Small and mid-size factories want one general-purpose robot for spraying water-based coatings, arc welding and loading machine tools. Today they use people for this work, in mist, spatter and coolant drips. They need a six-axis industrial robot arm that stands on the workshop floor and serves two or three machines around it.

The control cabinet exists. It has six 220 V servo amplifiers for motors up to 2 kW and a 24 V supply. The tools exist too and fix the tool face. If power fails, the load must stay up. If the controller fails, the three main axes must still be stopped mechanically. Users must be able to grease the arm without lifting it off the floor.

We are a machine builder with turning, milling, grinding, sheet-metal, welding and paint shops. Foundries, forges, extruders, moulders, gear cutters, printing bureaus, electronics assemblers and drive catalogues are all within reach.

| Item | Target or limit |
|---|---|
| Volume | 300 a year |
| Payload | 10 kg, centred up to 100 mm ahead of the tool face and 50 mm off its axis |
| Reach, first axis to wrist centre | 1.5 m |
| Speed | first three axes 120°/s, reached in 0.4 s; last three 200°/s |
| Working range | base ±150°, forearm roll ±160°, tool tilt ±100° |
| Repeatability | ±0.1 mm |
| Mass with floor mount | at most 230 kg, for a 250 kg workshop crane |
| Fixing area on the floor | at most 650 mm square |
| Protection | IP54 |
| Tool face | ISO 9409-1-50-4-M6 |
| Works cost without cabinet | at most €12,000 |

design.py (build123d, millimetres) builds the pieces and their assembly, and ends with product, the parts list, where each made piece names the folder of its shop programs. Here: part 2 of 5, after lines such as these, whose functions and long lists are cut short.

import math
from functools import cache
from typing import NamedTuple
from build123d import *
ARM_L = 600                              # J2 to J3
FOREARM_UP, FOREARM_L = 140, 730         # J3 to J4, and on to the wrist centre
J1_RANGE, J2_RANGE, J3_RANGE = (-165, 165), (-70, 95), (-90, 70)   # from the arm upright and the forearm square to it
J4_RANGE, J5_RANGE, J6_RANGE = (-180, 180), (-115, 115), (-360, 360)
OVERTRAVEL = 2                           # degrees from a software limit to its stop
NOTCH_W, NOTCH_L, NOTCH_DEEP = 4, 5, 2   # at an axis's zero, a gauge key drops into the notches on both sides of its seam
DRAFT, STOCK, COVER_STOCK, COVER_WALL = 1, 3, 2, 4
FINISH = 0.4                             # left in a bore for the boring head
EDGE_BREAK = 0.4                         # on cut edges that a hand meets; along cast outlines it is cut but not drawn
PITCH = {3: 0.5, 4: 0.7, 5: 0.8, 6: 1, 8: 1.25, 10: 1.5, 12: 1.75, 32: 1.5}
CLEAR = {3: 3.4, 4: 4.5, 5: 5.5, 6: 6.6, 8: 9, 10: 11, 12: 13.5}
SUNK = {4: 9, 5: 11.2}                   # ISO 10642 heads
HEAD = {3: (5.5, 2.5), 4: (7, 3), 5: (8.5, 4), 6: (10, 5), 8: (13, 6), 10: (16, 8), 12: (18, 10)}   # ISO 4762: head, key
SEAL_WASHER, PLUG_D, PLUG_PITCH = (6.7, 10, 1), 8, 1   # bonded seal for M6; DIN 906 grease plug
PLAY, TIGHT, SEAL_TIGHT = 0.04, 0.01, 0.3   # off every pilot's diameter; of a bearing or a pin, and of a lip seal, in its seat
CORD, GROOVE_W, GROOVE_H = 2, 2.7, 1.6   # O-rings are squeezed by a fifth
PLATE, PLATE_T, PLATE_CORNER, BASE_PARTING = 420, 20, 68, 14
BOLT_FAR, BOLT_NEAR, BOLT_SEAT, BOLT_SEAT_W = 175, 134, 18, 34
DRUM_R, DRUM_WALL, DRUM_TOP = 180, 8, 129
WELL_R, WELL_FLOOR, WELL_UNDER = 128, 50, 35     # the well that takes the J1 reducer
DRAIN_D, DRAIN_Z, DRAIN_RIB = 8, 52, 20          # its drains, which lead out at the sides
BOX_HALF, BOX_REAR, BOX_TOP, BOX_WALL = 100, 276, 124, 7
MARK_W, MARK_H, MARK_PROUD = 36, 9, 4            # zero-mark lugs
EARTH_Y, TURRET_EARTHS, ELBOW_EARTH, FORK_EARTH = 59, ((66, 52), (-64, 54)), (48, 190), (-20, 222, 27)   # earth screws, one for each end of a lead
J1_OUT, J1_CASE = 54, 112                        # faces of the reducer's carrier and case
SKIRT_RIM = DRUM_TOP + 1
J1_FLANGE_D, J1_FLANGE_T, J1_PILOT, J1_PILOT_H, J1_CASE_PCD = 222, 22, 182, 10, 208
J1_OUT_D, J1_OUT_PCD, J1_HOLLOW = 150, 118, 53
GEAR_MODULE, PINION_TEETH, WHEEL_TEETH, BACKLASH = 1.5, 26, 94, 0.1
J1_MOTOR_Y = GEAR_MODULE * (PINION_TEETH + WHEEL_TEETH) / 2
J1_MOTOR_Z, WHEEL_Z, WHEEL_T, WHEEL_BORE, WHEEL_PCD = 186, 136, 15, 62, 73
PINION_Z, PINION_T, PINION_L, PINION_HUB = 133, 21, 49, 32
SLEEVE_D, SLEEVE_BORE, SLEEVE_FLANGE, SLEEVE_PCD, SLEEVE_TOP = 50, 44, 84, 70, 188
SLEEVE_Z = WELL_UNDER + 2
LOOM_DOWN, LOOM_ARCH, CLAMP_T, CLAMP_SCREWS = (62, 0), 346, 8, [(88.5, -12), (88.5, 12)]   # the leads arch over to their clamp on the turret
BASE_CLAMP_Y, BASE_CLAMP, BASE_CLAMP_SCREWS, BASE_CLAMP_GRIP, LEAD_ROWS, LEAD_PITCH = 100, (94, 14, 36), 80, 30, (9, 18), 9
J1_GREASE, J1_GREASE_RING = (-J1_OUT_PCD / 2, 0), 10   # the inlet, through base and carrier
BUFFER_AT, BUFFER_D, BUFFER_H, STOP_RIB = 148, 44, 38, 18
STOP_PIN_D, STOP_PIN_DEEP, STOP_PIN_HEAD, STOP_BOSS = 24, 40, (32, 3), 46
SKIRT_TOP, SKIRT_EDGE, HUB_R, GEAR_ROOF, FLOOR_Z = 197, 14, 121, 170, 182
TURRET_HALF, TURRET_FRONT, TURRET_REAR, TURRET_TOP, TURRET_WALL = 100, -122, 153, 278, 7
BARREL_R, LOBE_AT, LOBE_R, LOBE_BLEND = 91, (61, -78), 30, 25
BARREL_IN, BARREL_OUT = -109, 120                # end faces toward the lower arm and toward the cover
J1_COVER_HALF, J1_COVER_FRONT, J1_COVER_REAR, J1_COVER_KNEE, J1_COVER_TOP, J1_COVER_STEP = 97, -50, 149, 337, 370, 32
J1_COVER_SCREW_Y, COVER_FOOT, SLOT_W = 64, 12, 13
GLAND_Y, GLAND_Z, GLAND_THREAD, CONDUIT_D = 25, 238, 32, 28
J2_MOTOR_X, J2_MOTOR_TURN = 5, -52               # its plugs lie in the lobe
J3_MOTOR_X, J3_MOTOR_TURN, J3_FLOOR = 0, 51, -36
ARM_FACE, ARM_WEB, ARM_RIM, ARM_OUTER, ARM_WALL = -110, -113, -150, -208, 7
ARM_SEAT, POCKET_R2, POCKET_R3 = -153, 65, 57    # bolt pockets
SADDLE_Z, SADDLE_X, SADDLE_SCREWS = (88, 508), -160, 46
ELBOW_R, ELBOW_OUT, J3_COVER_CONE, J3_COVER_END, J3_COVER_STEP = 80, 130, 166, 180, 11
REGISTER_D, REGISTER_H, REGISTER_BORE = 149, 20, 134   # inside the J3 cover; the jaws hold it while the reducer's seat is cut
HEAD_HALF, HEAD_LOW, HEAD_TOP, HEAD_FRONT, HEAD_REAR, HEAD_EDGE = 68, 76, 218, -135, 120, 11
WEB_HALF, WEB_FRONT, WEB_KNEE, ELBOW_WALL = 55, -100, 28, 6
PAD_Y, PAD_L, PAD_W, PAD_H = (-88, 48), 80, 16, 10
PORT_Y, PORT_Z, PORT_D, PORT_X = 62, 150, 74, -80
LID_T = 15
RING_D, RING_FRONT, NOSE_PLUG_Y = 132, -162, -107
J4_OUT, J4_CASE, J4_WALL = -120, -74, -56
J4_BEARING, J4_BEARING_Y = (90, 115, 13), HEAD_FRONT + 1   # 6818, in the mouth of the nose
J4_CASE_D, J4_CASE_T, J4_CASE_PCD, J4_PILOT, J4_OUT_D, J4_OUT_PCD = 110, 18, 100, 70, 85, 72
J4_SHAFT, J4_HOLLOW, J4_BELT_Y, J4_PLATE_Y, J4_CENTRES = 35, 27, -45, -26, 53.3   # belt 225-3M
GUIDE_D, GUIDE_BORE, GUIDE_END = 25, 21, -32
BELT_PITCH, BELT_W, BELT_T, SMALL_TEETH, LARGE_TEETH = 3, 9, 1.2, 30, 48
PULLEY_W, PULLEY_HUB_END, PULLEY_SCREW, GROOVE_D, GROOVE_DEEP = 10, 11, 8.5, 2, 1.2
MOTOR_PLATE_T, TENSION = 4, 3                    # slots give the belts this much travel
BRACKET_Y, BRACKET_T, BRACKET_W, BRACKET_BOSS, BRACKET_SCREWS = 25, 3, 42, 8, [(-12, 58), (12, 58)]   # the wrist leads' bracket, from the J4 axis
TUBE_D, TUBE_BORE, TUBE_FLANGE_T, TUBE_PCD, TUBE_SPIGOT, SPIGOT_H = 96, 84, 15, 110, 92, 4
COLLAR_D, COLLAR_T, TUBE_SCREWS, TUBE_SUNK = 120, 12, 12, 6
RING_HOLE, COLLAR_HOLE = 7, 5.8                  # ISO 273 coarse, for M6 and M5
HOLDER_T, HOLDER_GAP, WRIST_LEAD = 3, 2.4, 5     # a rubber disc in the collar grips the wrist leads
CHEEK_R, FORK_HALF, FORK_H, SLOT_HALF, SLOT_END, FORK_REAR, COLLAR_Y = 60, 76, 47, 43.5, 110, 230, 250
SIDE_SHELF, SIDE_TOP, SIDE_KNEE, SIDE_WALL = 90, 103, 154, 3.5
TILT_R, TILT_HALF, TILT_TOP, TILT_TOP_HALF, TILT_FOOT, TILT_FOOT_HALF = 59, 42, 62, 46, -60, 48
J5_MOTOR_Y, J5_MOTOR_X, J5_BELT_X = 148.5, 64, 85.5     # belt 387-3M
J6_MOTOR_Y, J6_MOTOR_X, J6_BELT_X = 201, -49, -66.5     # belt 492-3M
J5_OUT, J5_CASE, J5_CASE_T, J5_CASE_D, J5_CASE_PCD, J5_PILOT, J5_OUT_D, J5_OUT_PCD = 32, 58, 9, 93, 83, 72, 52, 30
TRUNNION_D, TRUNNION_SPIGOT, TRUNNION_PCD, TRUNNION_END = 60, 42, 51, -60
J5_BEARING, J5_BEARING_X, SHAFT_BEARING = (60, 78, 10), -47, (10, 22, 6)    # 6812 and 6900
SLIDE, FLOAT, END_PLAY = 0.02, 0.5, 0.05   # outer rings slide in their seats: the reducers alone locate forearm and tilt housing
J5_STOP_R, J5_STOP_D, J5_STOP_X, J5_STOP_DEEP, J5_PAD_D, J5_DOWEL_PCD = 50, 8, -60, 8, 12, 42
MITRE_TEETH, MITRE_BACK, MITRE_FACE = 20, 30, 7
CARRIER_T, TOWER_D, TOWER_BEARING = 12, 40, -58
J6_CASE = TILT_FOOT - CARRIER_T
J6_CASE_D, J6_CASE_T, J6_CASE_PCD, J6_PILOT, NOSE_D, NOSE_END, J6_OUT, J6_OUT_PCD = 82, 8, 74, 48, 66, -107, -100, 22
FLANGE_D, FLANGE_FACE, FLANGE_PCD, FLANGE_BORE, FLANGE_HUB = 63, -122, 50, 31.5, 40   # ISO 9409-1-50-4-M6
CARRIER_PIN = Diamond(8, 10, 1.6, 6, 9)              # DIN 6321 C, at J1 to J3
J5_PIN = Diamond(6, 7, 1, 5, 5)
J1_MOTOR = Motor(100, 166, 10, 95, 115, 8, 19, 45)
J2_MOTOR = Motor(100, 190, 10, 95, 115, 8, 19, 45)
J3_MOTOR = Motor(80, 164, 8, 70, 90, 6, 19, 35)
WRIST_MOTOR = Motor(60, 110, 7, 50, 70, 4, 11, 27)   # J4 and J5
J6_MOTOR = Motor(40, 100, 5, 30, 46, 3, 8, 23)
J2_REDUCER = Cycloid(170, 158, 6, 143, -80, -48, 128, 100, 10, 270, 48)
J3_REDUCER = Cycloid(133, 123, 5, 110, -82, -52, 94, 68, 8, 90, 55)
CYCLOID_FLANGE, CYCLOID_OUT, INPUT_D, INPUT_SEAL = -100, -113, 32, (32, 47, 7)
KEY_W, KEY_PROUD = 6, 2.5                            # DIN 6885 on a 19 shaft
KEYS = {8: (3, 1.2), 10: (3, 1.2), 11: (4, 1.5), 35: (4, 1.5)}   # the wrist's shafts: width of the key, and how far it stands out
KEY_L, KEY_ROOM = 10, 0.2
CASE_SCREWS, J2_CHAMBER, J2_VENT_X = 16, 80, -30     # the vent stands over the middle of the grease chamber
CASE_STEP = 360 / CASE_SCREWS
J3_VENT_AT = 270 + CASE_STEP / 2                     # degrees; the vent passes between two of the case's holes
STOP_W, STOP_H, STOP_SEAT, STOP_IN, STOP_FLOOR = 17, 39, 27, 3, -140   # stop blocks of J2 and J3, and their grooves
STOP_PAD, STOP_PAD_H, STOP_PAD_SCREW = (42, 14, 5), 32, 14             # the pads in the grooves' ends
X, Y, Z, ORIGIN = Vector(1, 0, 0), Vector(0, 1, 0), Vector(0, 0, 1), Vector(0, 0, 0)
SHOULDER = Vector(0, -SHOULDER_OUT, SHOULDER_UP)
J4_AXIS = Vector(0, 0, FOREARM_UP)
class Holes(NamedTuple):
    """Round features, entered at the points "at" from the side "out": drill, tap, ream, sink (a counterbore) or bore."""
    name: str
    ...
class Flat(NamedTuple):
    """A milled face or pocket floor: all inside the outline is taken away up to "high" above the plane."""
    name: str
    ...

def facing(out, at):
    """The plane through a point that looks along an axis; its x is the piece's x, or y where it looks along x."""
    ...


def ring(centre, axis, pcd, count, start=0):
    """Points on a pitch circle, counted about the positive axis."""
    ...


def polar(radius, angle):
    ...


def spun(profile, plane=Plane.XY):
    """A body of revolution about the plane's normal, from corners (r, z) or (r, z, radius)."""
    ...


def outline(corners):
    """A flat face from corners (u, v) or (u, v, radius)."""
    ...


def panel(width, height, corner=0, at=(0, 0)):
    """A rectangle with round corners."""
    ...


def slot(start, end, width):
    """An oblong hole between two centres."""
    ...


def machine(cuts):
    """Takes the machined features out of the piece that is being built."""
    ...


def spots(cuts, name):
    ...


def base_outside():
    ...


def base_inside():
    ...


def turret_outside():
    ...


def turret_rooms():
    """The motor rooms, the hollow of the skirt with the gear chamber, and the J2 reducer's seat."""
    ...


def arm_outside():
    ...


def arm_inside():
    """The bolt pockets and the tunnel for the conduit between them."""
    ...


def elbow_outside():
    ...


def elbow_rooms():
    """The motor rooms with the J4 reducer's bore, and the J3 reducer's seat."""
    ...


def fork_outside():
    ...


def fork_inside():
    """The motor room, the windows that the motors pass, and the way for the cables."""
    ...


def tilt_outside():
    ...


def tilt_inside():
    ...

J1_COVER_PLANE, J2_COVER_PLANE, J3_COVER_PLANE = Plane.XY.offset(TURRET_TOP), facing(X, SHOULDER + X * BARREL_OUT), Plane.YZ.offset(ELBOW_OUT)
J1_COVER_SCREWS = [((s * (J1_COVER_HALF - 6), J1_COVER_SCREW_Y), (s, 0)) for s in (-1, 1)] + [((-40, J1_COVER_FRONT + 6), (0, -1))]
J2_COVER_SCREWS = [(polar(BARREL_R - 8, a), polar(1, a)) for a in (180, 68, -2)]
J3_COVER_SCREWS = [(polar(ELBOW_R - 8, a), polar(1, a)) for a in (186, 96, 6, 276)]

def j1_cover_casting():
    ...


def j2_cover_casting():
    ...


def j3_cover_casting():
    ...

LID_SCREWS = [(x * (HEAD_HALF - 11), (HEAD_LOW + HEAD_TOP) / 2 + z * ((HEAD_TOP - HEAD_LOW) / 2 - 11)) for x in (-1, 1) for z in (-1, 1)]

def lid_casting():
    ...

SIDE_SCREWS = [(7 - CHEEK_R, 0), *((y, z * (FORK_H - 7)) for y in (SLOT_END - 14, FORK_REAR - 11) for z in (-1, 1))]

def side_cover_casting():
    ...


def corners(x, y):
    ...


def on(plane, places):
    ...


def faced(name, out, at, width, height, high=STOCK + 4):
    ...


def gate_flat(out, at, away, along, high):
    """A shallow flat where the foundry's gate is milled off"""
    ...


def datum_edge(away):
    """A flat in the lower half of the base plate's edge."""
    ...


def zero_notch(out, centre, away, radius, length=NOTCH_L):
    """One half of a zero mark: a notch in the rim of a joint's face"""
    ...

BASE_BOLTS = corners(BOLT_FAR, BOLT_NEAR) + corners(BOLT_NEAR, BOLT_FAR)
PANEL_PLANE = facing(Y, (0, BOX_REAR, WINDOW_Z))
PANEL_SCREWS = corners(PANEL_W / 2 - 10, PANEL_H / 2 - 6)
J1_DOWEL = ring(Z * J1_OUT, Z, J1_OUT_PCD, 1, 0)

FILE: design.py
@cache
def base_cuts():
    return [
        faced("mounting face", -Z, ORIGIN, PLATE + 20, PLATE + 20),
        gate_flat(-Z, (0.8 - PLATE / 2, 0, BASE_PARTING + 2), -X, Y, BASE_PARTING + 2),
        datum_edge(-Y),
        datum_edge(X),
        Holes("seat of the carrier's screws", "bore", [Z * SLEEVE_Z], -Z, J1_OUT_D - 8, 0, over=SLEEVE_Z - WELL_UNDER),
        Holes("sleeve hole", "bore", [Z * SLEEVE_Z], -Z, SLEEVE_D - FINISH, J1_OUT + 2 * STOCK - SLEEVE_Z, through=True),
        Holes("O-ring recess", "bore", [Z * SLEEVE_Z], -Z, SLEEVE_D + 2 * GROOVE_W, GROOVE_H, cored=SLEEVE_D - FINISH),
        Holes("earth screw", "tap", [Vector(0, EARTH_Y, SLEEVE_Z)], -Z, 5, 9),
        Holes("sleeve screws", "tap", ring(Z * SLEEVE_Z, Z, SLEEVE_PCD, 4), -Z, 5, 9),
        Holes("clamp screws", "tap", [Vector(side * BASE_CLAMP_SCREWS / 2, BASE_CLAMP_Y, WELL_UNDER + 4) for side in (-1, 1)], -Z, 5, WELL_FLOOR - WELL_UNDER - 4, through=True),
        Holes("carrier screws", "drill", ring(Z * SLEEVE_Z, Z, J1_OUT_PCD, 8, 22.5), -Z, CLEAR[10], J1_OUT + 2 * STOCK - SLEEVE_Z, through=True),
        Holes("rim", "bore", [Z * DRUM_TOP], Z, 2 * (DRUM_R + 8), 0, over=STOCK, cored=2 * (WELL_R - 4)),
        Holes("carrier pad", "bore", [Z * (J1_OUT + 3)], Z, J1_OUT_D + 30, 0, over=STOCK, cored=J1_OUT_D - 10),
        Holes("carrier pilot", "bore", [Z * (J1_OUT + 3)], Z, J1_OUT_D, 3, 0.5, over=STOCK, cored=SLEEVE_D),
        Holes("sleeve seat", "bore", [Z * J1_OUT], Z, SLEEVE_D, J1_OUT - SLEEVE_Z, through=True, cored=SLEEVE_D - FINISH),
        *(Flat("bolt seat", "pocket", Plane.XY.offset(BOLT_SEAT), slot(a, (math.copysign(BOLT_NEAR, a[0]), math.copysign(BOLT_FAR, a[1])), BOLT_SEAT_W), PLATE_T - BOLT_SEAT)
          for a in corners(BOLT_FAR, BOLT_NEAR)),
        Holes("bolt holes", "drill", on(Plane.XY, BASE_BOLTS), -Z, CLEAR[12], PLATE_T, through=True),
        *(Holes("drains", "drill", [out * DRUM_R + Z * DRAIN_Z], out, DRAIN_D, DRUM_R - WELL_R + 14, through=True, over=2) for out in (X, -X)),
        Holes("dowel", "ream", J1_DOWEL, Z, CARRIER_PIN.shank, CARRIER_PIN.deep + 1),
        Holes("J1 inlet", "tap", [Vector(*J1_GREASE, SLEEVE_Z)], -Z, PLUG_D, 10, fine=PLUG_PITCH),
        Holes("grease way", "drill", [Vector(*J1_GREASE, SLEEVE_Z)], -Z, 5, J1_OUT + 2 * STOCK - SLEEVE_Z, through=True),
        Holes("stop pin", "bore", [Vector(0, -BUFFER_AT, DRUM_TOP)], Z, STOP_PIN_D, STOP_PIN_DEEP, 0.5),
        Holes("drift hole", "drill", [Vector(0, -BUFFER_AT, DRUM_TOP - STOP_PIN_DEEP)], Z, CLEAR[10], 8, through=True),
        zero_notch(Z, Z * DRUM_TOP, -Y, DRUM_R + MARK_PROUD),
        faced("connector face", Y, PANEL_PLANE.origin, 2 * BOX_HALF + 10, BOX_TOP + 4),
        Holes("panel screws", "tap", on(PANEL_PLANE, PANEL_SCREWS), Y, 5, 8),
    ]


def make_base():
    with BuildPart() as base:
        add(base_outside())
        add(base_inside(), mode=Mode.SUBTRACT)
        machine(base_cuts())
    return base.part


def cycloid_cuts(name, size, centre, motor, motor_x, turn):
    """The seats of a cycloidal reducer and of its motor, on one axis."""
    at = lambda x: centre + X * x
    wall = motor_x - 22
    return [
        Holes("case recess", "bore", [at(BARREL_IN)], -X, size.outer + 2, size.seat - BARREL_IN, 0.5, cored=size.pilot - 2 * STOCK),
        Holes("case pilot", "bore", [at(size.seat)], -X, size.pilot, size.rear + 5 - size.seat, 0.5, cored=size.pilot - 2 * STOCK),
        Holes("input bore", "bore", [at(wall)], -X, INPUT_D + 4, 14, through=True),
        Holes("seal seat", "bore", [at(wall)], -X, INPUT_SEAL[1], INPUT_SEAL[2] + 1, cored=INPUT_D + 4),
        Holes(f"{name} case screws", "tap", ring(at(size.seat), X, size.case_pcd, CASE_SCREWS), -X, size.case_screw, 15),
        Holes("motor face", "bore", [at(motor_x)], X, motor.pcd + 22, 0, over=STOCK, cored=motor.pilot - 10),
        Holes("motor pilot", "bore", [at(motor_x)], X, motor.pilot, 4, over=STOCK, cored=INPUT_D + 4),
        Holes("input bore", "bore", [at(motor_x - 4)], X, INPUT_D + 4, 5, through=True, over=4 + STOCK),
        Holes(f"{name} motor screws", "tap", ring(at(motor_x), X, motor.pcd, 4, turn + 45), X, motor.screw, 12 if motor.screw == 8 else 14),
    ]


def gland_cuts(at, wall, high):
    return [Holes("conduit seat", "bore", [at], -X, 44, 0, over=high), Holes("conduit thread", "tap", [at], -X, GLAND_THREAD, wall, through=True)]


def grease_cuts(name, at, out, wall):
    return [Holes(f"{name} grease", "tap", [at], out, PLUG_D, 9, over=2, fine=PLUG_PITCH), Holes("grease way", "drill", [at], out, 5, wall + STOCK, through=True, over=2)]


GLAND_X = -TURRET_HALF - 4


@cache
def turret_cuts():
    motor = Vector(0, J1_MOTOR_Y, J1_MOTOR_Z)
    feet = ring(motor, Z, J1_MOTOR.pcd, 4, 45)
    return [
        Holes("skirt rim", "bore", [Z * SKIRT_RIM], -Z, 2 * (DRUM_R + 8), 0, over=STOCK, cored=2 * (DRUM_R - 12)),
        Holes("case face", "bore", [Z * J1_CASE], -Z, 2 * HUB_R + 6, 0, over=STOCK, cored=J1_PILOT - 10),
        Holes("case pilot", "bore", [Z * J1_CASE], -Z, J1_PILOT, J1_PILOT_H + 1, 0.5, cored=150),
        Holes("J1 case screws", "tap", ring(Z * J1_CASE, Z, J1_CASE_PCD, 8, 22.5), -Z, 8, 15),
        zero_notch(-Z, Z * SKIRT_RIM, -Y, DRUM_R + MARK_PROUD),
        faced("cover face", Z, (0, (J1_COVER_FRONT + TURRET_REAR) / 2 - 4, TURRET_TOP), 2 * TURRET_HALF + 8, TURRET_REAR - J1_COVER_FRONT + 20),
        Flat("J1 motor face", "pocket", Plane.XY.offset(J1_MOTOR_Z), panel(J1_MOTOR.frame + 16, J1_MOTOR.frame + 10, 8.5, (0, J1_MOTOR_Y - 3)), STOCK, 16),
        Holes("pinion hole", "bore", [motor], Z, 48, J1_MOTOR_Z - GEAR_ROOF + 2, through=True),
        Holes("J1 motor pilot", "bore", [motor], Z, J1_MOTOR.pilot, 4, cored=48),
        Holes("sleeve hole", "bore", [Z * FLOOR_Z], Z, SLEEVE_D + 4, FLOOR_Z - GEAR_ROOF, through=True),
        Holes("seal seat", "bore", [Z * FLOOR_Z], Z, 65, 8, cored=SLEEVE_D + 4),
        Holes("J1 motor screws", "tap", feet[2:], Z, 8, 12),
        Holes("J1 motor screws", "tap", feet[:2], Z, 8, 12, through=True),
        Holes("J1 grease", "tap", [Vector(-52, -22, FLOOR_Z)], Z, PLUG_D, FLOOR_Z - GEAR_ROOF, through=True, fine=PLUG_PITCH),   # the outlet
        Holes("loom clamp", "tap", on(J1_COVER_PLANE, CLAMP_SCREWS), Z, 4, 10, through=True),
        Holes("earth screw", "tap", on(Plane.XY.offset(FLOOR_Z), TURRET_EARTHS), Z, 5, 8),
        Holes("J1 cover screws", "tap", on(J1_COVER_PLANE, [at for at, _ in J1_COVER_SCREWS]), Z, 5, 10),
        Holes("J2 grease", "tap", [SHOULDER + Vector(J2_VENT_X, 0, BARREL_R)], Z, PLUG_D, BARREL_R - J2_CHAMBER + 1, through=True, over=2, fine=PLUG_PITCH),   # the vent
        Holes("drains", "drill", [Vector(x * 74, 126, FLOOR_Z) for x in (-1, 1)], Z, CLEAR[6], 8, through=True),
        faced("end face", -X, SHOULDER + Vector(BARREL_IN, 0, -9), 2 * BARREL_R + 14, 2 * BARREL_R + 30),
        *cycloid_cuts("J2", J2_REDUCER, SHOULDER, J2_MOTOR, J2_MOTOR_X, J2_MOTOR_TURN),
        zero_notch(-X, SHOULDER + X * BARREL_IN, Y, BARREL_R),
        *gland_cuts(Vector(GLAND_X, GLAND_Y, GLAND_Z), 11, 2),
        faced("J2 cover face", X, SHOULDER + Vector(BARREL_OUT, 0, -9), 2 * BARREL_R + 14, 2 * BARREL_R + 30),
        Holes("J2 cover screws", "tap", on(J2_COVER_PLANE, [at for at, _ in J2_COVER_SCREWS]), X, 5, 10),
        Holes("rating plate", "tap", on(Plane.YZ.offset(TURRET_HALF), [(y, z) for y in (75, 127) for z in (245, 256)]), X, 4, TURRET_WALL, through=True),
    ]


def make_turret():
    with BuildPart() as turret:
        add(turret_outside())
        add(list(turret_rooms()), mode=Mode.SUBTRACT)
        machine(turret_cuts())
    return turret.part


def stop_track(size, width, first, last, beyond, corner):
    """A stop block, or its groove in the lower arm, between two angles; the ends lie "beyond" those radii and parallel to them."""
    arcs = []
    for r in (size.case_pcd / 2 - STOP_IN + side * width / 2 for side in (-1, 1)):
        past = math.degrees(math.asin(beyond / r))
        arcs.append([polar(r, a) for a in (first - past, (first + last) / 2, last + past)])
    inner, outer = arcs
    face = Face(Wire([Edge.make_three_point_arc(*outer), Edge.make_line(outer[2], inner[2]), Edge.make_three_point_arc(*inner[::-1]), Edge.make_line(inner[0], outer[0])]))
    return face.fillet_2d(corner, face.vertices())


def pad_angles(size):
    """Where the two pads of J2 or J3 lie on the lower arm."""
    low, high = (-J2_RANGE[1], -J2_RANGE[0]) if size is J2_REDUCER else J3_RANGE
    return size.stop_at + low - OVERTRAVEL - size.pad_at, size.stop_at + high + OVERTRAVEL + size.pad_at


def pad_planes(size, z):
    """The pads' places on the groove's floor; x points to the groove's end."""
    (long, wide, _), wall = STOP_PAD, size.case_pcd / 2 - STOP_IN + STOP_W / 2
    r = math.sqrt(wall ** 2 - (long / 2) ** 2) - wide / 2 + 0.5
    return [Plane(Vector(STOP_FLOOR, *polar(r, a)) + Z * z, x_dir=(0, *polar(1, a + turn)), z_dir=X) for a, turn in zip(pad_angles(size), (-90, 90))]


@cache
def arm_cuts():
    cuts = [gate_flat(X, (ARM_WEB - 18, 0, 0.5 - BARREL_R), -Z, Y, ARM_FACE - ARM_WEB + 18 + STOCK)]
    for name, size, z, hub in (("J2", J2_REDUCER, 0, BARREL_R), ("J3", J3_REDUCER, ARM_L, ELBOW_R)):
        at = lambda x: Vector(x, 0, z)
        cuts += [
            Holes(f"{name} hub", "bore", [at(ARM_FACE)], X, 2 * hub + 6, 0, over=STOCK, cored=size.out_d - 8),
            Holes(f"{name} pilot", "bore", [at(ARM_FACE)], X, size.out_d, ARM_FACE - CYCLOID_OUT, 0.5, over=STOCK),
            Flat(f"{name} stop groove", "pocket", Plane.YZ.offset(STOP_FLOOR),
                 Pos(0, z) * stop_track(size, STOP_W + 1, *pad_angles(size), STOP_PAD[0] / 2, STOP_PAD[2] + 0.2), ARM_FACE - STOP_FLOOR, 10),
            Holes(f"{name} pad screws", "tap", [p.from_local_coords((STOP_PAD_SCREW, 0)) for p in pad_planes(size, z)], X, 4, 9.5),
            zero_notch(X, at(ARM_FACE), Y, hub),
            Holes("clamping seats", "sink", ring(at(CYCLOID_OUT), X, size.out_pcd, 4, 22.5), X, 15, 5, over=ARM_FACE + STOCK - CYCLOID_OUT),
            Holes(f"{name} bolt holes", "drill", ring(at(ARM_SEAT), X, size.out_pcd, 8, 22.5), -X, CLEAR[size.out_screw], CYCLOID_OUT - ARM_SEAT, through=True),
            Holes(f"{name} dowel", "ream", ring(at(CYCLOID_OUT), X, size.out_pcd, 1), X, CARRIER_PIN.shank, CARRIER_PIN.deep + 1),
            Holes("bolt seat", "bore", [at(ARM_SEAT)], -X, size.out_pcd + 22, 0, over=2, cored=size.out_pcd - 24),
            Holes("grease way", "drill", [at(CYCLOID_OUT)], X, CLEAR[6], CYCLOID_OUT - ARM_SEAT + 2, through=True, over=ARM_FACE + STOCK - CYCLOID_OUT),
            Holes(f"{name} grease", "tap", [at(ARM_SEAT - 2)], -X, PLUG_D, 10, fine=PLUG_PITCH),   # the inlet
        ]
    for z in SADDLE_Z:
        cuts += [Flat("saddle bed", "pocket", facing(-X, (SADDLE_X, 0, z)), slot((-22, 0), (22, 0), 22), 2, 16)]
    return [*cuts, Holes("saddle screws", "tap", [Vector(SADDLE_X, y * SADDLE_SCREWS / 2, z) for z in SADDLE_Z for y in (-1, 1)], -X, 6, 12)]


def make_lower_arm():
    with BuildPart() as arm:
        add(arm_outside())
        add(arm_inside(), mode=Mode.SUBTRACT)
        machine(arm_cuts())
        for seat in (c for c in arm_cuts() if c.name == "bolt seat"):   # their edges lie open in the pockets, and are broken
            inner, outer, low, flare = seat.cored / 2, seat.d / 2, seat.over - EDGE_BREAK, 2 * EDGE_BREAK
            add(spun([(inner, low), (outer, low), (outer + flare, low + flare), (inner - flare, low + flare)], facing(seat.out, seat.at[0])), mode=Mode.SUBTRACT)
    return arm.part


J4_MOTOR_Z = FOREARM_UP - J4_CENTRES
J4_PLATE_SCREWS = [(x, z) for x in (-38, 38) for z in (103, 117)]


@cache
def elbow_cuts():
    axis = lambda y: J4_AXIS + Y * y
    middle, seat = (HEAD_LOW + HEAD_TOP) / 2, J4_BEARING_Y + J4_BEARING[2] + FLOAT
    vent = Vector(0, *polar(1, J3_VENT_AT))
    return [
        faced("end face", -X, X * BARREL_IN, 2 * ELBOW_R + 6, 2 * ELBOW_R + 6),
        *cycloid_cuts("J3", J3_REDUCER, ORIGIN, J3_MOTOR, J3_MOTOR_X, J3_MOTOR_TURN),
        zero_notch(-X, X * BARREL_IN, Y, ELBOW_R),
        Holes("clamping holes", "drill", ring(X * J3_REDUCER.seat, X, J3_REDUCER.case_pcd, 4), -X, 5 - PITCH[5], J3_FLOOR - J3_REDUCER.seat, through=True, over=STOCK),   # four of the case's, drilled on
        *gland_cuts(Vector(PORT_X, PORT_Y, PORT_Z), -PORT_X - HEAD_HALF + ELBOW_WALL, COVER_STOCK),
        Holes("J3 cover face", "bore", [X * ELBOW_OUT], X, REGISTER_D + 40, 0, over=REGISTER_H, cored=REGISTER_D),
        *(Flat("gap for the cover's rib", "pocket", J3_COVER_PLANE, slot(*(tuple(Vector(*way) * r)[:2] for r in (REGISTER_BORE / 2 - 2, ELBOW_R)), SLOT_W + 2 * COVER_WALL + 3), REGISTER_H)
          for _, way in J3_COVER_SCREWS),
        Holes("J3 cover screws", "tap", on(J3_COVER_PLANE, [at for at, _ in J3_COVER_SCREWS]), X, 5, 10),
        Holes("nose", "bore", [axis(HEAD_FRONT)], -Y, RING_D + 10, 0, over=STOCK + 1, cored=J4_CASE_D - 8),
        Holes("J4 bearing seat", "bore", [axis(HEAD_FRONT)], -Y, J4_BEARING[1] + SLIDE, seat - HEAD_FRONT, 0.5, cored=J4_CASE_D - 8),
        Holes("J4 reducer bore", "bore", [axis(seat)], -Y, J4_CASE_D + 2, J4_CASE - seat, cored=J4_PILOT - 2 * STOCK),
        zero_notch(-Y, axis(HEAD_FRONT), -X, RING_D / 2 - 1),
        Holes("J4 pilot", "bore", [axis(J4_CASE)], -Y, J4_PILOT, J4_WALL - J4_CASE, 0.5, True, cored=J4_PILOT - 2 * STOCK),
        Holes("J4 case screws", "tap", ring(axis(J4_CASE), Y, J4_CASE_PCD, 8, 22.5), -Y, 4, 13),
        faced("lid face", Y, (0, HEAD_REAR, middle), 2 * HEAD_HALF + 8, HEAD_TOP - HEAD_LOW + 8),
        Holes("lid screws", "tap", [Vector(x, HEAD_REAR, z) for x, z in LID_SCREWS], Y, 4, 9.5),
        *(Flat("pillar", "pocket", facing(Y, (x, J4_PLATE_Y, 111)), panel(17, 33, 5.2), COVER_STOCK, 10) for x in (-38, 38)),
        Holes("J4 plate screws", "tap", [Vector(x, J4_PLATE_Y, z) for x, z in J4_PLATE_SCREWS], Y, 4, 9),
        Holes("bracket screws", "tap", [axis(BRACKET_Y) + Vector(x, 0, z) for x, z in BRACKET_SCREWS], Y, 4, BRACKET_BOSS, through=True),
        *grease_cuts("J4", Vector(0, NOSE_PLUG_Y, HEAD_TOP), Z, HEAD_TOP - FOREARM_UP - J4_CASE_D / 2),
        Holes("earth screw", "tap", [Vector(side * ELBOW_EARTH[0], J4_WALL, ELBOW_EARTH[1]) for side in (-1, 1)], Y, 5, 8),
        *grease_cuts("J3", X * (J3_REDUCER.rear + 2) + vent * ELBOW_R, vent, ELBOW_R - J3_REDUCER.pilot / 2),   # the vent
        *(faced("pad", Z, (0, y, HEAD_TOP + PAD_H), PAD_L + 6, PAD_W + 6) for y in PAD_Y),
        Holes("pad threads", "tap", [Vector(x, y, HEAD_TOP + PAD_H) for x in (-30, 30) for y in PAD_Y], Z, 5, 8),
    ]


def make_elbow():
    with BuildPart() as elbow:
        add(elbow_outside())
        add(list(elbow_rooms()), mode=Mode.SUBTRACT)
        machine(elbow_cuts())
    return elbow.part


J5_PLATE, J5_PLATE_SCREWS = (70, 84), corners(23, 36.5)
J6_PLATE, J6_PLATE_SCREWS = (44, 66), corners(15, 27.5)
COLLAR_DOWEL = 90


@cache
def fork_cuts():
    cuts = []
    for way, name, y, x, plate, screws in ((X, "J5", J5_MOTOR_Y, J5_MOTOR_X, J5_PLATE, J5_PLATE_SCREWS), (-X, "J6", J6_MOTOR_Y, J6_MOTOR_X, J6_PLATE, J6_PLATE_SCREWS)):
        floor = facing(way, (x, y, 0))
        cuts += [
            faced("cover face", way, way * FORK_HALF + Y * (FORK_REAR - CHEEK_R + 10) / 2, FORK_REAR + CHEEK_R + 20, 2 * CHEEK_R + 4),
            Flat(f"{name} plate recess", "pocket", floor, panel(plate[0] + TENSION + 1, plate[1] + 1, 5.2), FORK_HALF - abs(x), 10),
            Holes(f"{name} plate screws", "tap", on(floor, screws), way, 4, 9, through=True),
            Holes(f"{name} side screws", "tap", on(Plane.YZ.offset(way.X * FORK_HALF), SIDE_SCREWS), way, 4, 9.5),
        ]
    core = J5_BEARING[1] - 12
    return [
        *cuts,
        Holes("J5 case recess", "bore", [X * FORK_HALF], X, J5_CASE_D + 1, FORK_HALF - J5_CASE, 0.5, cored=core),
        Holes("J5 pilot", "bore", [X * J5_CASE], X, J5_PILOT - FINISH, J5_CASE - SLOT_HALF, 0.7, True, cored=core),
        Holes("J5 pilot", "bore", [X * SLOT_HALF], -X, J5_PILOT, J5_CASE - SLOT_HALF, through=True, cored=J5_PILOT - FINISH),   # in line with the bearing seat
        Holes("J5 case screws", "tap", ring(X * J5_CASE, X, J5_CASE_PCD, 8, 22.5), X, 5, J5_CASE - SLOT_HALF, through=True),
        Holes("bearing seat", "bore", [X * -FORK_HALF], -X, J5_BEARING[1] + SLIDE, FORK_HALF + J5_BEARING_X + FLOAT, 0.5, cored=core),
        Holes("bearing shoulder", "bore", [X * (J5_BEARING_X + FLOAT)], -X, J5_BEARING[1] - 5, -J5_BEARING_X - FLOAT - SLOT_HALF, through=True, cored=core),
        Flat("belt channel", "pocket", facing(-X, (TRUNNION_END + 2, J6_MOTOR_Y / 2, 0)), panel(J6_MOTOR_Y - 30, 40, 10.5), FORK_HALF + TRUNNION_END + 2),
        faced("collar face", Y, Y * COLLAR_Y, COLLAR_D + 4, COLLAR_D + 4),
        Holes("collar pilot", "bore", [Y * COLLAR_Y], Y, TUBE_SPIGOT, SPIGOT_H + HOLDER_GAP, 0.5, cored=TUBE_BORE - 4),
        Holes("collar screws", "tap", ring(Y * COLLAR_Y, Y, TUBE_PCD, TUBE_SCREWS, 15), Y, 5, 10),
        Holes("collar dowel", "ream", ring(Y * COLLAR_Y, Y, TUBE_PCD, 1, COLLAR_DOWEL), Y, 5, 6),
        Holes("vent plug", "tap", [Vector(12, 180, FORK_H)], Z, 5, 6, through=True),
        Holes("earth screw", "tap", [Vector(FORK_EARTH)], Y, 5, 10, through=True),
        Holes("seat of the stop screw", "sink", [Vector(-FORK_HALF, 0, J5_STOP_R)], -X, HEAD[J5_STOP_D][0] + 0.5, FORK_HALF + J5_STOP_X),
        Holes("stop screw", "tap", [Vector(J5_STOP_X, 0, J5_STOP_R)], -X, J5_STOP_D, -J5_STOP_X - SLOT_HALF, through=True, over=FORK_HALF + J5_STOP_X),
        Flat("zero notch", "pocket", facing(-Y, Y * (NOTCH_DEEP - CHEEK_R)), slot((SLOT_HALF - 2, 0), (SLOT_HALF + 2 * NOTCH_L, 0), NOTCH_W), NOTCH_DEEP, 3),
    ]


def make_fork():
    with BuildPart() as fork:
        add(fork_outside())
        add(fork_inside(), mode=Mode.SUBTRACT)
        machine(fork_cuts())
        countersink([(p, Z) for p in spots(fork_cuts(), "vent plug")], 5)
    return fork.part


CARRIER_SCREWS, J5_WEB = corners(TILT_HALF - 8, TILT_FOOT_HALF - 8), 8


J5_PAD_PAST = OVERTRAVEL + math.degrees((J5_STOP_D + J5_PAD_D) / 2 / J5_STOP_R)
J5_PADS = [polar(J5_STOP_R, 180 + end + math.copysign(J5_PAD_PAST, end)) for end in J5_RANGE]
J5_DOWELS = ring(X * J5_OUT, X, J5_DOWEL_PCD, 2, 30)   # two diamond pins take J5's torque as a couple, and leave the centring to the pilot


def j5_stop_groove():
    """The end of the fork's stop screw runs in it between two pads; peak torque puts 1.5 kN on it."""
    with BuildSketch(mode=Mode.PRIVATE) as groove:
        SlotArc(Edge.make_three_point_arc(J5_PADS[0], (-J5_STOP_R, 0), J5_PADS[1]), J5_STOP_D + 1)
    return groove.sketch


@cache
def tilt_cuts():
    return [
        *(faced("side", way, way * TILT_HALF + Z * 2, 2 * TILT_R + 6, TILT_TOP - TILT_FOOT + 14) for way in (X, -X)),
        Holes("reducer clearance", "bore", [X * TILT_HALF], X, J5_PILOT + 3, TILT_HALF - J5_OUT - 2),
        Holes("J5 pilot", "bore", [X * (J5_OUT + 2)], X, J5_OUT_D, 2, 0.3),
        Holes("J5 bolt holes", "drill", ring(X * J5_OUT, X, J5_OUT_PCD, 6), X, CLEAR[5], J5_WEB + 2, through=True),
        Holes("trunnion pilot", "bore", [X * -TILT_HALF], -X, TRUNNION_SPIGOT, TILT_HALF - 27, 0.5, True, cored=TRUNNION_SPIGOT - 2 * STOCK),
        Holes("J5 bolt seat", "bore", [X * (J5_OUT - J5_WEB)], -X, TRUNNION_SPIGOT - 1, 0, over=2),
        Holes("J5 dowels", "ream", J5_DOWELS, X, J5_PIN.shank, J5_PIN.deep),
        Flat("stop groove", "pocket", facing(-X, X * (J5_STOP_DEEP - TILT_HALF)), j5_stop_groove(), J5_STOP_DEEP, 6),
        Holes("pad seats", "sink", on(Plane.YZ.offset(-TILT_HALF), J5_PADS), -X, J5_PAD_D, J5_STOP_DEEP),
        zero_notch(X, X * TILT_HALF, -Z, -TILT_FOOT),
        Holes("wrist grease", "tap", [Vector(x, TILT_R, 0) for x in (-14, 8)], Y, PLUG_D, 12, through=True, fine=PLUG_PITCH),   # inlet and vent
        Holes("trunnion screws", "tap", ring(X * -TILT_HALF, X, TRUNNION_PCD, 6), -X, 4, 9),
        faced("foot", -Z, Z * TILT_FOOT, 2 * TILT_HALF + 14, 2 * TILT_FOOT_HALF + 6),
        Holes("tower pilot", "bore", [Z * TILT_FOOT], -Z, TOWER_D, -TILT_FOOT - 30, 0.5, True, cored=TOWER_D - 2 * STOCK),
        Holes("O-ring recess", "bore", [Z * TILT_FOOT], -Z, TOWER_D + 2 * GROOVE_W, GROOVE_H, cored=TOWER_D - FINISH),
        Holes("carrier screws", "tap", on(Plane.XY.offset(TILT_FOOT), CARRIER_SCREWS), -Z, 5, 12),
    ]


def make_tilt_housing():
    with BuildPart() as housing:
        add(tilt_outside())
        add(tilt_inside(), mode=Mode.SUBTRACT)
        machine(tilt_cuts())
    return housing.part


def cover_cuts(plane, screws, size, foot, middle, extent, over=COVER_STOCK):
    """A cover's rim is faced, and its screws get flat seats."""
    out = plane.z_dir
    return [
        faced("rim", -out, plane.from_local_coords(middle), *extent),
        Holes("screw holes", "drill", on(plane, screws), -out, CLEAR[size], foot + 1, through=True),
        Holes("seats", "sink", on(plane.offset(foot), screws), out, HEAD[size][0] + (1.5 if size == 5 else 1), 0, over=over),
    ]


def j1_cover_cuts():
    middle = (0, (J1_COVER_FRONT + J1_COVER_REAR) / 2)
    return cover_cuts(J1_COVER_PLANE, [at for at, _ in J1_COVER_SCREWS], 5, COVER_FOOT, middle, (2 * J1_COVER_HALF + 8, J1_COVER_REAR - J1_COVER_FRONT + 8))


def j2_cover_cuts():
    return cover_cuts(J2_COVER_PLANE, [at for at, _ in J2_COVER_SCREWS], 5, COVER_FOOT, (0, -9), (2 * BARREL_R + 8, 2 * BARREL_R + 26))


def j3_cover_cuts():
    return cover_cuts(J3_COVER_PLANE, [at for at, _ in J3_COVER_SCREWS], 5, COVER_FOOT, (0, 0), (2 * ELBOW_R + 8, 2 * ELBOW_R + 8))


def lid_cuts():
    middle = (HEAD_LOW + HEAD_TOP) / 2
    return cover_cuts(facing(Y, Y * HEAD_REAR), [(x, -z) for x, z in LID_SCREWS], 4, 8, (0, -middle), (2 * HEAD_HALF + 8, HEAD_TOP - HEAD_LOW + 10), LID_T - 8)


def side_cover_cuts():
    return cover_cuts(Plane.YZ.offset(FORK_HALF), SIDE_SCREWS, 4, 4, ((FORK_REAR - CHEEK_R) / 2, 0), (FORK_REAR + CHEEK_R + 8, 2 * CHEEK_R + 6), SIDE_SHELF - FORK_HALF - 4)


def finished(casting, cuts):
    outside, room = casting
    with BuildPart() as cover:
        add(outside)
        add(room, mode=Mode.SUBTRACT)
        machine(cuts)
    return cover.part


def make_j1_cover():
    return finished(j1_cover_casting(), j1_cover_cuts())


def make_j2_cover():
    return finished(j2_cover_casting(), j2_cover_cuts())


def make_j3_cover():
    return finished(j3_cover_casting(), j3_cover_cuts())


def make_elbow_lid():
    return finished(lid_casting(), lid_cuts())


def make_side_cover():
    return finished(side_cover_casting(), side_cover_cuts())


# ================================================================ turned pieces, each along its own z
def eased(profile, size=0.5):
    """Corners marked "c" are chamfered."""
    out = []
    for k, corner in enumerate(profile):
        if corner[2:] != ("c",):
            out.append(corner)
            continue
        here = Vector(*corner[:2])
        for other in (profile[k - 1], profile[(k + 1) % len(profile)]):
            p = here + (Vector(*other[:2]) - here).normalized() * size
            out.append((round(p.X, 3), round(p.Y, 3)))
    return out


def countersink(places, size):
    """Seats of ISO 10642 heads at the places (point, way out)."""
    cone = spun([(0, 0), (SUNK[size] / 2, 0), (0, -SUNK[size] / 2)])
    add([facing(out, p) * cone for p, out in places], mode=Mode.SUBTRACT)


def keyseat(start):
    """A DIN 6885 seat on the +x side of a mitre gear's shaft."""
    wide, proud = KEYS[SHAFT_BEARING[0]]
    return Flat("keyseat", "keyseat", facing(X, X * (SHAFT_BEARING[0] / 2 + proud - wide)), slot((0, start + wide / 2), (0, start + KEY_L - wide / 2), wide), wide - proud, wide)


def keyway(bore, low, high):
    """Takes a hub's keyway out of the piece that is being built, on its +x side."""
    wide, proud = KEYS[bore]
    top = bore / 2 + proud + KEY_ROOM
    extrude(Plane.XY.offset(low) * panel(top, wide, 0, (top / 2, 0)), amount=high - low, mode=Mode.SUBTRACT)


TUBE_L = FOREARM_L - COLLAR_Y + RING_FRONT   # flange face to flange face
TUBE_WAIST = [(TUBE_D / 2 + 1, TUBE_FLANGE_T + STOCK), (TUBE_D / 2, TUBE_FLANGE_T + 8),
              (TUBE_D / 2, TUBE_L - COLLAR_T - 8), (TUBE_D / 2 + 1, TUBE_L - COLLAR_T - STOCK)]   # as cast

TUBE_PROFILE = eased([
    (TUBE_BORE / 2, -SPIGOT_H), (TUBE_SPIGOT / 2 - PLAY, -SPIGOT_H, "c"), (TUBE_SPIGOT / 2 - PLAY, 0), (RING_D / 2, 0, "c"), (RING_D / 2, TUBE_FLANGE_T, "c"),
    (TUBE_WAIST[0][0], TUBE_FLANGE_T), *TUBE_WAIST, (TUBE_WAIST[-1][0], TUBE_L - COLLAR_T), (COLLAR_D / 2, TUBE_L - COLLAR_T, "c"),
    (COLLAR_D / 2, TUBE_L, "c"), (TUBE_SPIGOT / 2 - PLAY, TUBE_L), (TUBE_SPIGOT / 2 - PLAY, TUBE_L + SPIGOT_H, "c"), (TUBE_BORE / 2, TUBE_L + SPIGOT_H)])


def tube_cuts():
    """The holes of both flanges are in line, so that the bit for the ring screws passes through the collar's."""
    return [Holes("ring screws", "drill", ring(ORIGIN, Z, TUBE_PCD, TUBE_SCREWS, 15), -Z, RING_HOLE, TUBE_FLANGE_T, through=True),
            Holes("counterbores", "sink", ring(Z * TUBE_FLANGE_T, Z, TUBE_PCD, TUBE_SCREWS, 15), Z, HEAD[6][0] + 0.5, TUBE_SUNK),
            Holes("ring dowel", "ream", ring(ORIGIN, Z, TUBE_PCD, 1, 90), -Z, 5, 7),
            Holes("collar screws", "drill", ring(Z * TUBE_L, Z, TUBE_PCD, TUBE_SCREWS, 15), Z, COLLAR_HOLE, COLLAR_T, through=True),
            Holes("collar dowel", "ream", ring(Z * TUBE_L, Z, TUBE_PCD, 1, -COLLAR_DOWEL), Z, 5, 7)]


def make_forearm_tube():
    with BuildPart() as tube:
        add(spun(TUBE_PROFILE))
        machine(tube_cuts())
    return tube.part


RING_L, RING_WEB, RING_BORE, GUIDE_FLANGE = J4_OUT - RING_FRONT, J4_OUT - HEAD_FRONT + 1, 82, (38, 3)
RING_HUB, RING_SHOULDER = (J4_BEARING[0] + TIGHT) / 2, J4_OUT - J4_BEARING_Y
RING_PROFILE = eased([
    (J4_OUT_D / 2, -4, "c"), (RING_HUB, -4, "c"), (RING_HUB, RING_SHOULDER), (RING_HUB + 3, RING_SHOULDER), (RING_HUB + 3, RING_WEB), (RING_D / 2, RING_WEB, "c"),
    (RING_D / 2, RING_L, "c"), (TUBE_SPIGOT / 2, RING_L, "c"), (TUBE_SPIGOT / 2, RING_L - SPIGOT_H - 1), (RING_BORE / 2, RING_L - SPIGOT_H - 1, "c"), (RING_BORE / 2, RING_WEB),
    (15, RING_WEB, "c"), (15, GUIDE_FLANGE[1]), (GUIDE_FLANGE[0] / 2 + 0.1, GUIDE_FLANGE[1]), (GUIDE_FLANGE[0] / 2 + 0.1, 0), (J4_OUT_D / 2, 0)])
J4_DOWEL = 15


def ring_cuts():
    return [Holes("output screws", "drill", ring(Z * RING_WEB, Z, J4_OUT_PCD, 12), Z, CLEAR[4], RING_WEB, through=True),
            Holes("output dowel", "ream", ring(ORIGIN, Z, J4_OUT_PCD, 1, -J4_DOWEL), -Z, 5, 6),
            Holes("tube screws", "tap", ring(Z * RING_L, Z, TUBE_PCD, TUBE_SCREWS, 15), Z, 6, 18),
            Holes("dowel", "ream", ring(Z * RING_L, Z, TUBE_PCD, 1, 90), Z, 5, 6),
            zero_notch(-Z, Z * RING_WEB, -X, RING_D / 2 - 1)]


def make_j4_ring():
    with BuildPart() as piece:
        add(spun(RING_PROFILE))
        machine(ring_cuts())
    return piece.part


GUIDE_PROFILE = eased([(GUIDE_BORE / 2, J4_OUT - GUIDE_END, "c"), (GUIDE_D / 2, J4_OUT - GUIDE_END, "c"), (GUIDE_D / 2, 0), (GUIDE_FLANGE[0] / 2, 0),
                       (GUIDE_FLANGE[0] / 2, GUIDE_FLANGE[1], "c"), (GUIDE_BORE / 2, GUIDE_FLANGE[1], "c")])


def make_cable_guide():
    with BuildPart() as guide:
        add(spun(GUIDE_PROFILE))
    return guide.part


SLEEVE_T = 5
SLEEVE_PROFILE = eased([(SLEEVE_BORE / 2, -SLEEVE_T, "c"), (SLEEVE_FLANGE / 2, -SLEEVE_T, "c"), (SLEEVE_FLANGE / 2, 0), ((SLEEVE_D - PLAY) / 2, 0),
                        ((SLEEVE_D - PLAY) / 2, SLEEVE_TOP - SLEEVE_Z, "c"), (SLEEVE_BORE / 2, SLEEVE_TOP - SLEEVE_Z, "c")], 1)


def sleeve_cuts():
    return [Holes("screws", "drill", ring(Z * -SLEEVE_T, Z, SLEEVE_PCD, 4), -Z, CLEAR[5], SLEEVE_T, through=True)]


def make_cable_sleeve():
    with BuildPart() as sleeve:
        add(spun(SLEEVE_PROFILE))
        machine(sleeve_cuts())
    return sleeve.part


def gear_outline(teeth):
    """Involute teeth of 20 degrees, one of them on +x."""
    pitch = GEAR_MODULE * teeth / 2
    base, tip, root = pitch * math.cos(math.radians(20)), pitch + GEAR_MODULE, pitch - 1.25 * GEAR_MODULE
    roll = lambda r: math.tan(math.acos(base / r)) - math.acos(base / r)
    half = lambda r: math.degrees((math.pi * GEAR_MODULE / 2 - BACKLASH) / (2 * pitch) + roll(pitch) - roll(r))
    low = max(base, root + 0.35 * GEAR_MODULE)
    foot = half(low) + math.degrees(0.25 * GEAR_MODULE / root)
    edges = []
    for k in range(teeth):
        a, step = 360 * k / teeth, 360 / teeth
        flank = lambda s: [polar(r, a + s * half(r)) for r in (low, (low + tip) / 2, tip)]
        up, down = flank(-1), flank(1)[::-1]
        edges += [Edge.make_line(polar(root, a - foot), up[0]), Edge.make_three_point_arc(*up), Edge.make_line(up[2], down[0]), Edge.make_three_point_arc(*down),
                  Edge.make_line(down[2], polar(root, a + foot)), Edge.make_line(polar(root, a + foot), polar(root, a + step - foot))]
    return Face(Wire(edges))


PINION_TIP, WHEEL_TIP = GEAR_MODULE * (PINION_TEETH + 2) / 2, GEAR_MODULE * (WHEEL_TEETH + 2) / 2
KEYWAY_TO = J1_MOTOR.shaft / 2 + 2.8
PINION_PROFILE = eased([(J1_MOTOR.shaft / 2, 0, "c"), (PINION_TIP, 0), (PINION_TIP, PINION_T), (PINION_HUB / 2, PINION_T), (PINION_HUB / 2, PINION_L, "c"), (J1_MOTOR.shaft / 2, PINION_L, "c")])
WHEEL_PROFILE = eased([(WHEEL_BORE / 2, 0, "c"), (WHEEL_TIP, 0), (WHEEL_TIP, WHEEL_T), (WHEEL_BORE / 2, WHEEL_T, "c")])


def make_j1_pinion():
    with BuildPart() as pinion:
        add(spun(PINION_PROFILE))
        extrude(gear_outline(PINION_TEETH), amount=PINION_L, mode=Mode.INTERSECT)
        extrude(panel(KEYWAY_TO, KEY_W, 0, (KEYWAY_TO / 2, 0)), amount=PINION_L, mode=Mode.SUBTRACT)
    return pinion.part


def wheel_cuts():
    return [Holes("screws", "drill", ring(Z * WHEEL_T, Z, WHEEL_PCD, 6), Z, CLEAR[5], WHEEL_T, through=True)]


def make_j1_wheel():
    with BuildPart() as wheel:
        extrude(gear_outline(WHEEL_TEETH), amount=WHEEL_T)
        add(spun([(0, 0), *WHEEL_PROFILE[1::-1], *WHEEL_PROFILE[:-3:-1], (0, WHEEL_T)]), mode=Mode.SUBTRACT)
        machine(wheel_cuts())
    return wheel.part


def tip_radius(teeth):
    """Of an HTD 3M pulley."""
    return round(teeth * BELT_PITCH / math.pi / 2 - 0.38, 2)


def bearing_bore(first, second):
    """Two sliding bearing seats with a shoulder between, from the far end of the second to the near end of the first."""
    r, w = (SHAFT_BEARING[1] + SLIDE) / 2, SHAFT_BEARING[2] + END_PLAY
    return [(r, second, "c"), (r, second - w), (r - 1.5, second - w), (r - 1.5, first + w), (r, first + w), (r, first, "c")]


GEAR_END = -MITRE_BACK - 1   # the bearings next to the mitre gears end here, behind a shim
TRUNNION_LIP = J5_BEARING_X - J5_BEARING[2]
TRUNNION_PROFILE = eased([
    (SHAFT_BEARING[1] / 2 + 1, TRUNNION_END), (TRUNNION_D / 2 + 2.5, TRUNNION_END, "c"), (TRUNNION_D / 2 + 2.5, TRUNNION_LIP), ((TRUNNION_D + TIGHT) / 2, TRUNNION_LIP), ((TRUNNION_D + TIGHT) / 2, -TILT_HALF, "c"),
    ((TRUNNION_SPIGOT - PLAY) / 2, -TILT_HALF), ((TRUNNION_SPIGOT - PLAY) / 2, GEAR_END, "c"), *bearing_bore(TOWER_BEARING, GEAR_END)[:-1],
    ((SHAFT_BEARING[1] + SLIDE) / 2, TRUNNION_END + 1)])
TRUNNION_RING, TRUNNION_RING_Z, TRUNNION_GROOVE = 39, -36, 3   # the O-ring on its spigot


def trunnion_cuts():
    return [Holes("screws", "drill", ring(Z * TRUNNION_END, Z, TRUNNION_PCD, 6), -Z, CLEAR[4], -TILT_HALF - TRUNNION_END, through=True)]


def make_trunnion():
    with BuildPart() as trunnion:
        add(spun(TRUNNION_PROFILE))
        with Locations((0, 0, TRUNNION_RING_Z - TRUNNION_GROOVE / 2)):
            add(spun([(TRUNNION_RING / 2, 0), (TRUNNION_D / 2, 0), (TRUNNION_D / 2, TRUNNION_GROOVE), (TRUNNION_RING / 2, TRUNNION_GROOVE)]), mode=Mode.SUBTRACT)
        machine(trunnion_cuts())
        countersink([(p, -Z) for p in spots(trunnion_cuts(), "screws")], 4)
    return trunnion.part


SHAFT_TOP, SHAFT_COLLAR, MITRE_SCREW = -11, 13, -MITRE_BACK + 4.5
CROSS_END, WAVE_TOP, WAVE_HUB = J6_BELT_X - PULLEY_HUB_END - 1, J6_CASE - 3, 13
J6_SHAFT_END, WAVE_WASHER = WAVE_TOP - WAVE_HUB + 0.5, (CLEAR[4], 14, 1.5)
MITRE_KEY, CROSS_KEY, WAVE_KEY = 1 - MITRE_BACK, CROSS_END + 1.5, J6_SHAFT_END + 1.5


def shaft_profile(end, shoulder):
    """A mitre gear's shaft: gear seat and journals, a collar behind the outer bearing, and the seat of a pulley or wave generator."""
    r, small = (SHAFT_BEARING[0] + TIGHT) / 2, SHAFT_BEARING[0] / 2 - 0.01
    return eased([(0, end), (small, end, "c"), (small, shoulder), (SHAFT_COLLAR / 2, shoulder), (SHAFT_COLLAR / 2, TOWER_BEARING),
                  (r, TOWER_BEARING), (r, SHAFT_TOP, "c"), (0, SHAFT_TOP)])


CROSS_PROFILE, J6_SHAFT_PROFILE = shaft_profile(CROSS_END, J6_BELT_X + PULLEY_W / 2 + 1), shaft_profile(J6_SHAFT_END, WAVE_TOP)


def cross_shaft_cuts():
    return [keyseat(MITRE_KEY), keyseat(CROSS_KEY)]


def j6_shaft_cuts():
    return [keyseat(MITRE_KEY), keyseat(WAVE_KEY), Holes("end screw", "tap", [Z * J6_SHAFT_END], -Z, 4, 8)]


def make_cross_shaft():
    with BuildPart() as shaft:
        add(spun(CROSS_PROFILE))
        machine(cross_shaft_cuts())
    return shaft.part


def make_j6_shaft():
    with BuildPart() as shaft:
        add(spun(J6_SHAFT_PROFILE))
        machine(j6_shaft_cuts())
    return shaft.part


STOP_PIN_PROFILE = eased([(0, -STOP_PIN_DEEP), (STOP_PIN_D / 2 + 0.02, -STOP_PIN_DEEP, "c"), (STOP_PIN_D / 2 + 0.02, BUFFER_H), (STOP_PIN_HEAD[0] / 2, BUFFER_H),
                          (STOP_PIN_HEAD[0] / 2, BUFFER_H + STOP_PIN_HEAD[1], "c"), (0, BUFFER_H + STOP_PIN_HEAD[1])], 1)


def make_j1_stop_pin():
    """The turret's rib meets its buffer 28 above the seat. Peak torque gives 8.3 kN, and 170 MPa in the pin. The buffer takes 70 J;
    of the 315 J of a runaway at full speed the pin takes the rest, bending 16 degrees at 30 kN, and is then driven out and changed"""
    with BuildPart() as pin:
        add(spun(STOP_PIN_PROFILE))
    return pin.part


CARRIER_OUTLINE = (2 * TILT_HALF, 2 * TILT_FOOT_HALF, 4)


def carrier_cuts():
    od, w = SHAFT_BEARING[1] + SLIDE, SHAFT_BEARING[2] + END_PLAY
    return [Holes("reducer pilot", "bore", [Z * J6_CASE], -Z, J6_PILOT, 6, 0.5),
            Holes("O-ring recess", "bore", [Z * J6_CASE], -Z, J6_PILOT + 2 * GROOVE_W, GROOVE_H, cored=J6_PILOT - FINISH),
            Holes("shaft bore", "bore", [Z * (J6_CASE + 6)], -Z, SHAFT_BEARING[1] - 3, GEAR_END - w - J6_CASE - 6, through=True),
            Holes("lower bearing", "bore", [Z * (J6_CASE + 6)], -Z, od, TOWER_BEARING + w - J6_CASE - 6, 0.5, cored=od - 3),
            Holes("case screws", "tap", ring(Z * J6_CASE, Z, J6_CASE_PCD, 6, 30), -Z, 4, CARRIER_T, through=True),
            Holes("screw holes", "drill", on(Plane.XY.offset(J6_CASE), CARRIER_SCREWS), -Z, CLEAR[5], CARRIER_T, through=True),
            Holes("screw seats", "sink", on(Plane.XY.offset(J6_CASE), CARRIER_SCREWS), -Z, 10, 6),
            Holes("upper bearing", "bore", [Z * GEAR_END], Z, od, w, 0.5)]


def make_j6_carrier():
    with BuildPart() as carrier:
        with BuildSketch(Plane.XY.offset(J6_CASE)):
            RectangleRounded(*CARRIER_OUTLINE)
        extrude(amount=CARRIER_T)
        with BuildSketch(Plane.XY.offset(TILT_FOOT)):
            Circle((TOWER_D - PLAY) / 2)
        extrude(amount=GEAR_END - TILT_FOOT)
        chamfer(carrier.edges().sort_by(Axis.Z)[-1], 0.5)
        machine(carrier_cuts())
    return carrier.part


def stop_outline(size):
    return stop_track(size, STOP_W, -size.pad_at, size.pad_at, -STOP_PAD[0] / 2, 1)


def stop_dowels(size, middle=0):
    return [polar(size.case_pcd / 2 - STOP_IN, middle + side * CASE_STEP / 2) for side in (-1, 1)]


def stop_cuts(size):
    angles, seat, r = (-CASE_STEP, 0, CASE_STEP), Plane.XY.offset(STOP_SEAT), size.case_pcd / 2
    return [*(Flat("screw seat", "pocket", seat, slot(polar(r, a), polar(r + 7, a), 11), STOP_H - STOP_SEAT, 10) for a in angles),
            Holes("screws", "drill", on(seat, [polar(r, a) for a in angles]), Z, CLEAR[size.case_screw], STOP_SEAT, through=True),
            Holes("dowels", "ream", on(Plane.XY, stop_dowels(size)), -Z, 8, 10)]


def make_j2_stop():
    """Two hardened dowels take its load, and three screws hold it down. Peak torque and weight give 22 kN. A runaway at full speed (204 J)
    squeezes the pad by 15 and ends at 35 kN: 350 MPa across the dowels and 85 MPa on the groove's end"""
    return plate(stop_outline(J2_REDUCER), STOP_H, stop_cuts(J2_REDUCER))


def make_j3_stop():
    """As on J2: 13 kN from peak torque and weight; at full speed (59 J) the pad gives 9, at 19 kN and 45 MPa on the groove's end"""
    return plate(stop_outline(J3_REDUCER), STOP_H, stop_cuts(J3_REDUCER))


def stop_pad_cuts():
    return [Holes("screw", "drill", [Vector(STOP_PAD_SCREW, 0, STOP_PAD_H)], Z, CLEAR[4], STOP_PAD_H, through=True)]


def make_stop_pad():
    """Polyurethane of 75 Shore D, pressed along its length; the groove guides it and leaves it room to bulge"""
    with BuildPart() as pad:
        with BuildSketch():
            RectangleRounded(*STOP_PAD)
        extrude(amount=STOP_PAD_H)
        machine(stop_pad_cuts())
        countersink([(p, Z) for p in spots(stop_pad_cuts(), "screw")], 4)
    return pad.part


FLANGE_BACK, FLANGE_FLOOR = NOSE_END - 1, J6_OUT - 8
J6_DOWEL = ring(Z * J6_OUT, Z, 31, 1, 30)
FLANGE_PROFILE = eased([(0, FLANGE_FLOOR), (FLANGE_BORE / 2, FLANGE_FLOOR), (FLANGE_BORE / 2, FLANGE_FACE, "c"), ((FLANGE_D - PLAY) / 2, FLANGE_FACE, "c"),
                        ((FLANGE_D - PLAY) / 2, FLANGE_BACK, "c"), ((FLANGE_HUB - PLAY) / 2, FLANGE_BACK), ((FLANGE_HUB - PLAY) / 2, J6_OUT, "c"), (0, J6_OUT)])


def flange_cuts():
    """The tool's holes are blind, so that nothing reaches the reducer's case behind them."""
    return [Holes("tool threads", "tap", ring(Z * FLANGE_FACE, Z, FLANGE_PCD, 4, 45), -Z, 6, 8),
            Holes("tool pin", "ream", ring(Z * FLANGE_FACE, Z, FLANGE_PCD, 1, 90), -Z, 6, 8),
            Holes("output dowel", "ream", J6_DOWEL, Z, 5, 5),
            zero_notch(Z, Z * FLANGE_BACK, -X, FLANGE_D / 2),
            Holes("screws", "drill", ring(Z * FLANGE_FLOOR, Z, J6_OUT_PCD, 6), -Z, CLEAR[4], J6_OUT - FLANGE_FLOOR, through=True)]


def make_tool_flange():
    with BuildPart() as flange:
        add(spun(FLANGE_PROFILE))
        machine(flange_cuts())
    return flange.part


# ================================================================ plates and tube, flat on z = 0
def plate(face, thickness, cuts):
    with BuildPart() as piece:
        extrude(face, amount=thickness)
        machine(cuts)
    return piece.part


def motor_plate(edge, motor, screws, way):
    """A plate with the motor's pilot, and slots along "way" that tension the belt."""
    with BuildSketch() as sketch:
        add(edge)
        Circle(motor.pilot / 2 + 0.1, mode=Mode.SUBTRACT)
        with Locations(*screws):
            SlotCenterToCenter(TENSION, CLEAR[4], rotation=way, mode=Mode.SUBTRACT)
    return sketch.sketch


def motor_plate_cuts(motor):
    return [Holes("motor screws", "tap", ring(Z * MOTOR_PLATE_T, Z, motor.pcd, 4, 45), Z, motor.screw, MOTOR_PLATE_T, through=True)]


def j4_plate_blank():
    half = [(31, -31, 4), (31, 6, 2), (45, 6, 4), (45, 38, 4)]
    return motor_plate(outline([*half, *((-u, v, r) for u, v, r in half[::-1])]), WRIST_MOTOR, [(x, z - J4_MOTOR_Z) for x, z in J4_PLATE_SCREWS], 90)


def j5_plate_blank():
    return motor_plate(panel(*J5_PLATE, 5), WRIST_MOTOR, J5_PLATE_SCREWS, 0)


def j6_plate_blank():
    return motor_plate(panel(*J6_PLATE, 5), J6_MOTOR, J6_PLATE_SCREWS, 0)


def make_j4_motor_plate():
    return plate(j4_plate_blank(), MOTOR_PLATE_T, motor_plate_cuts(WRIST_MOTOR))
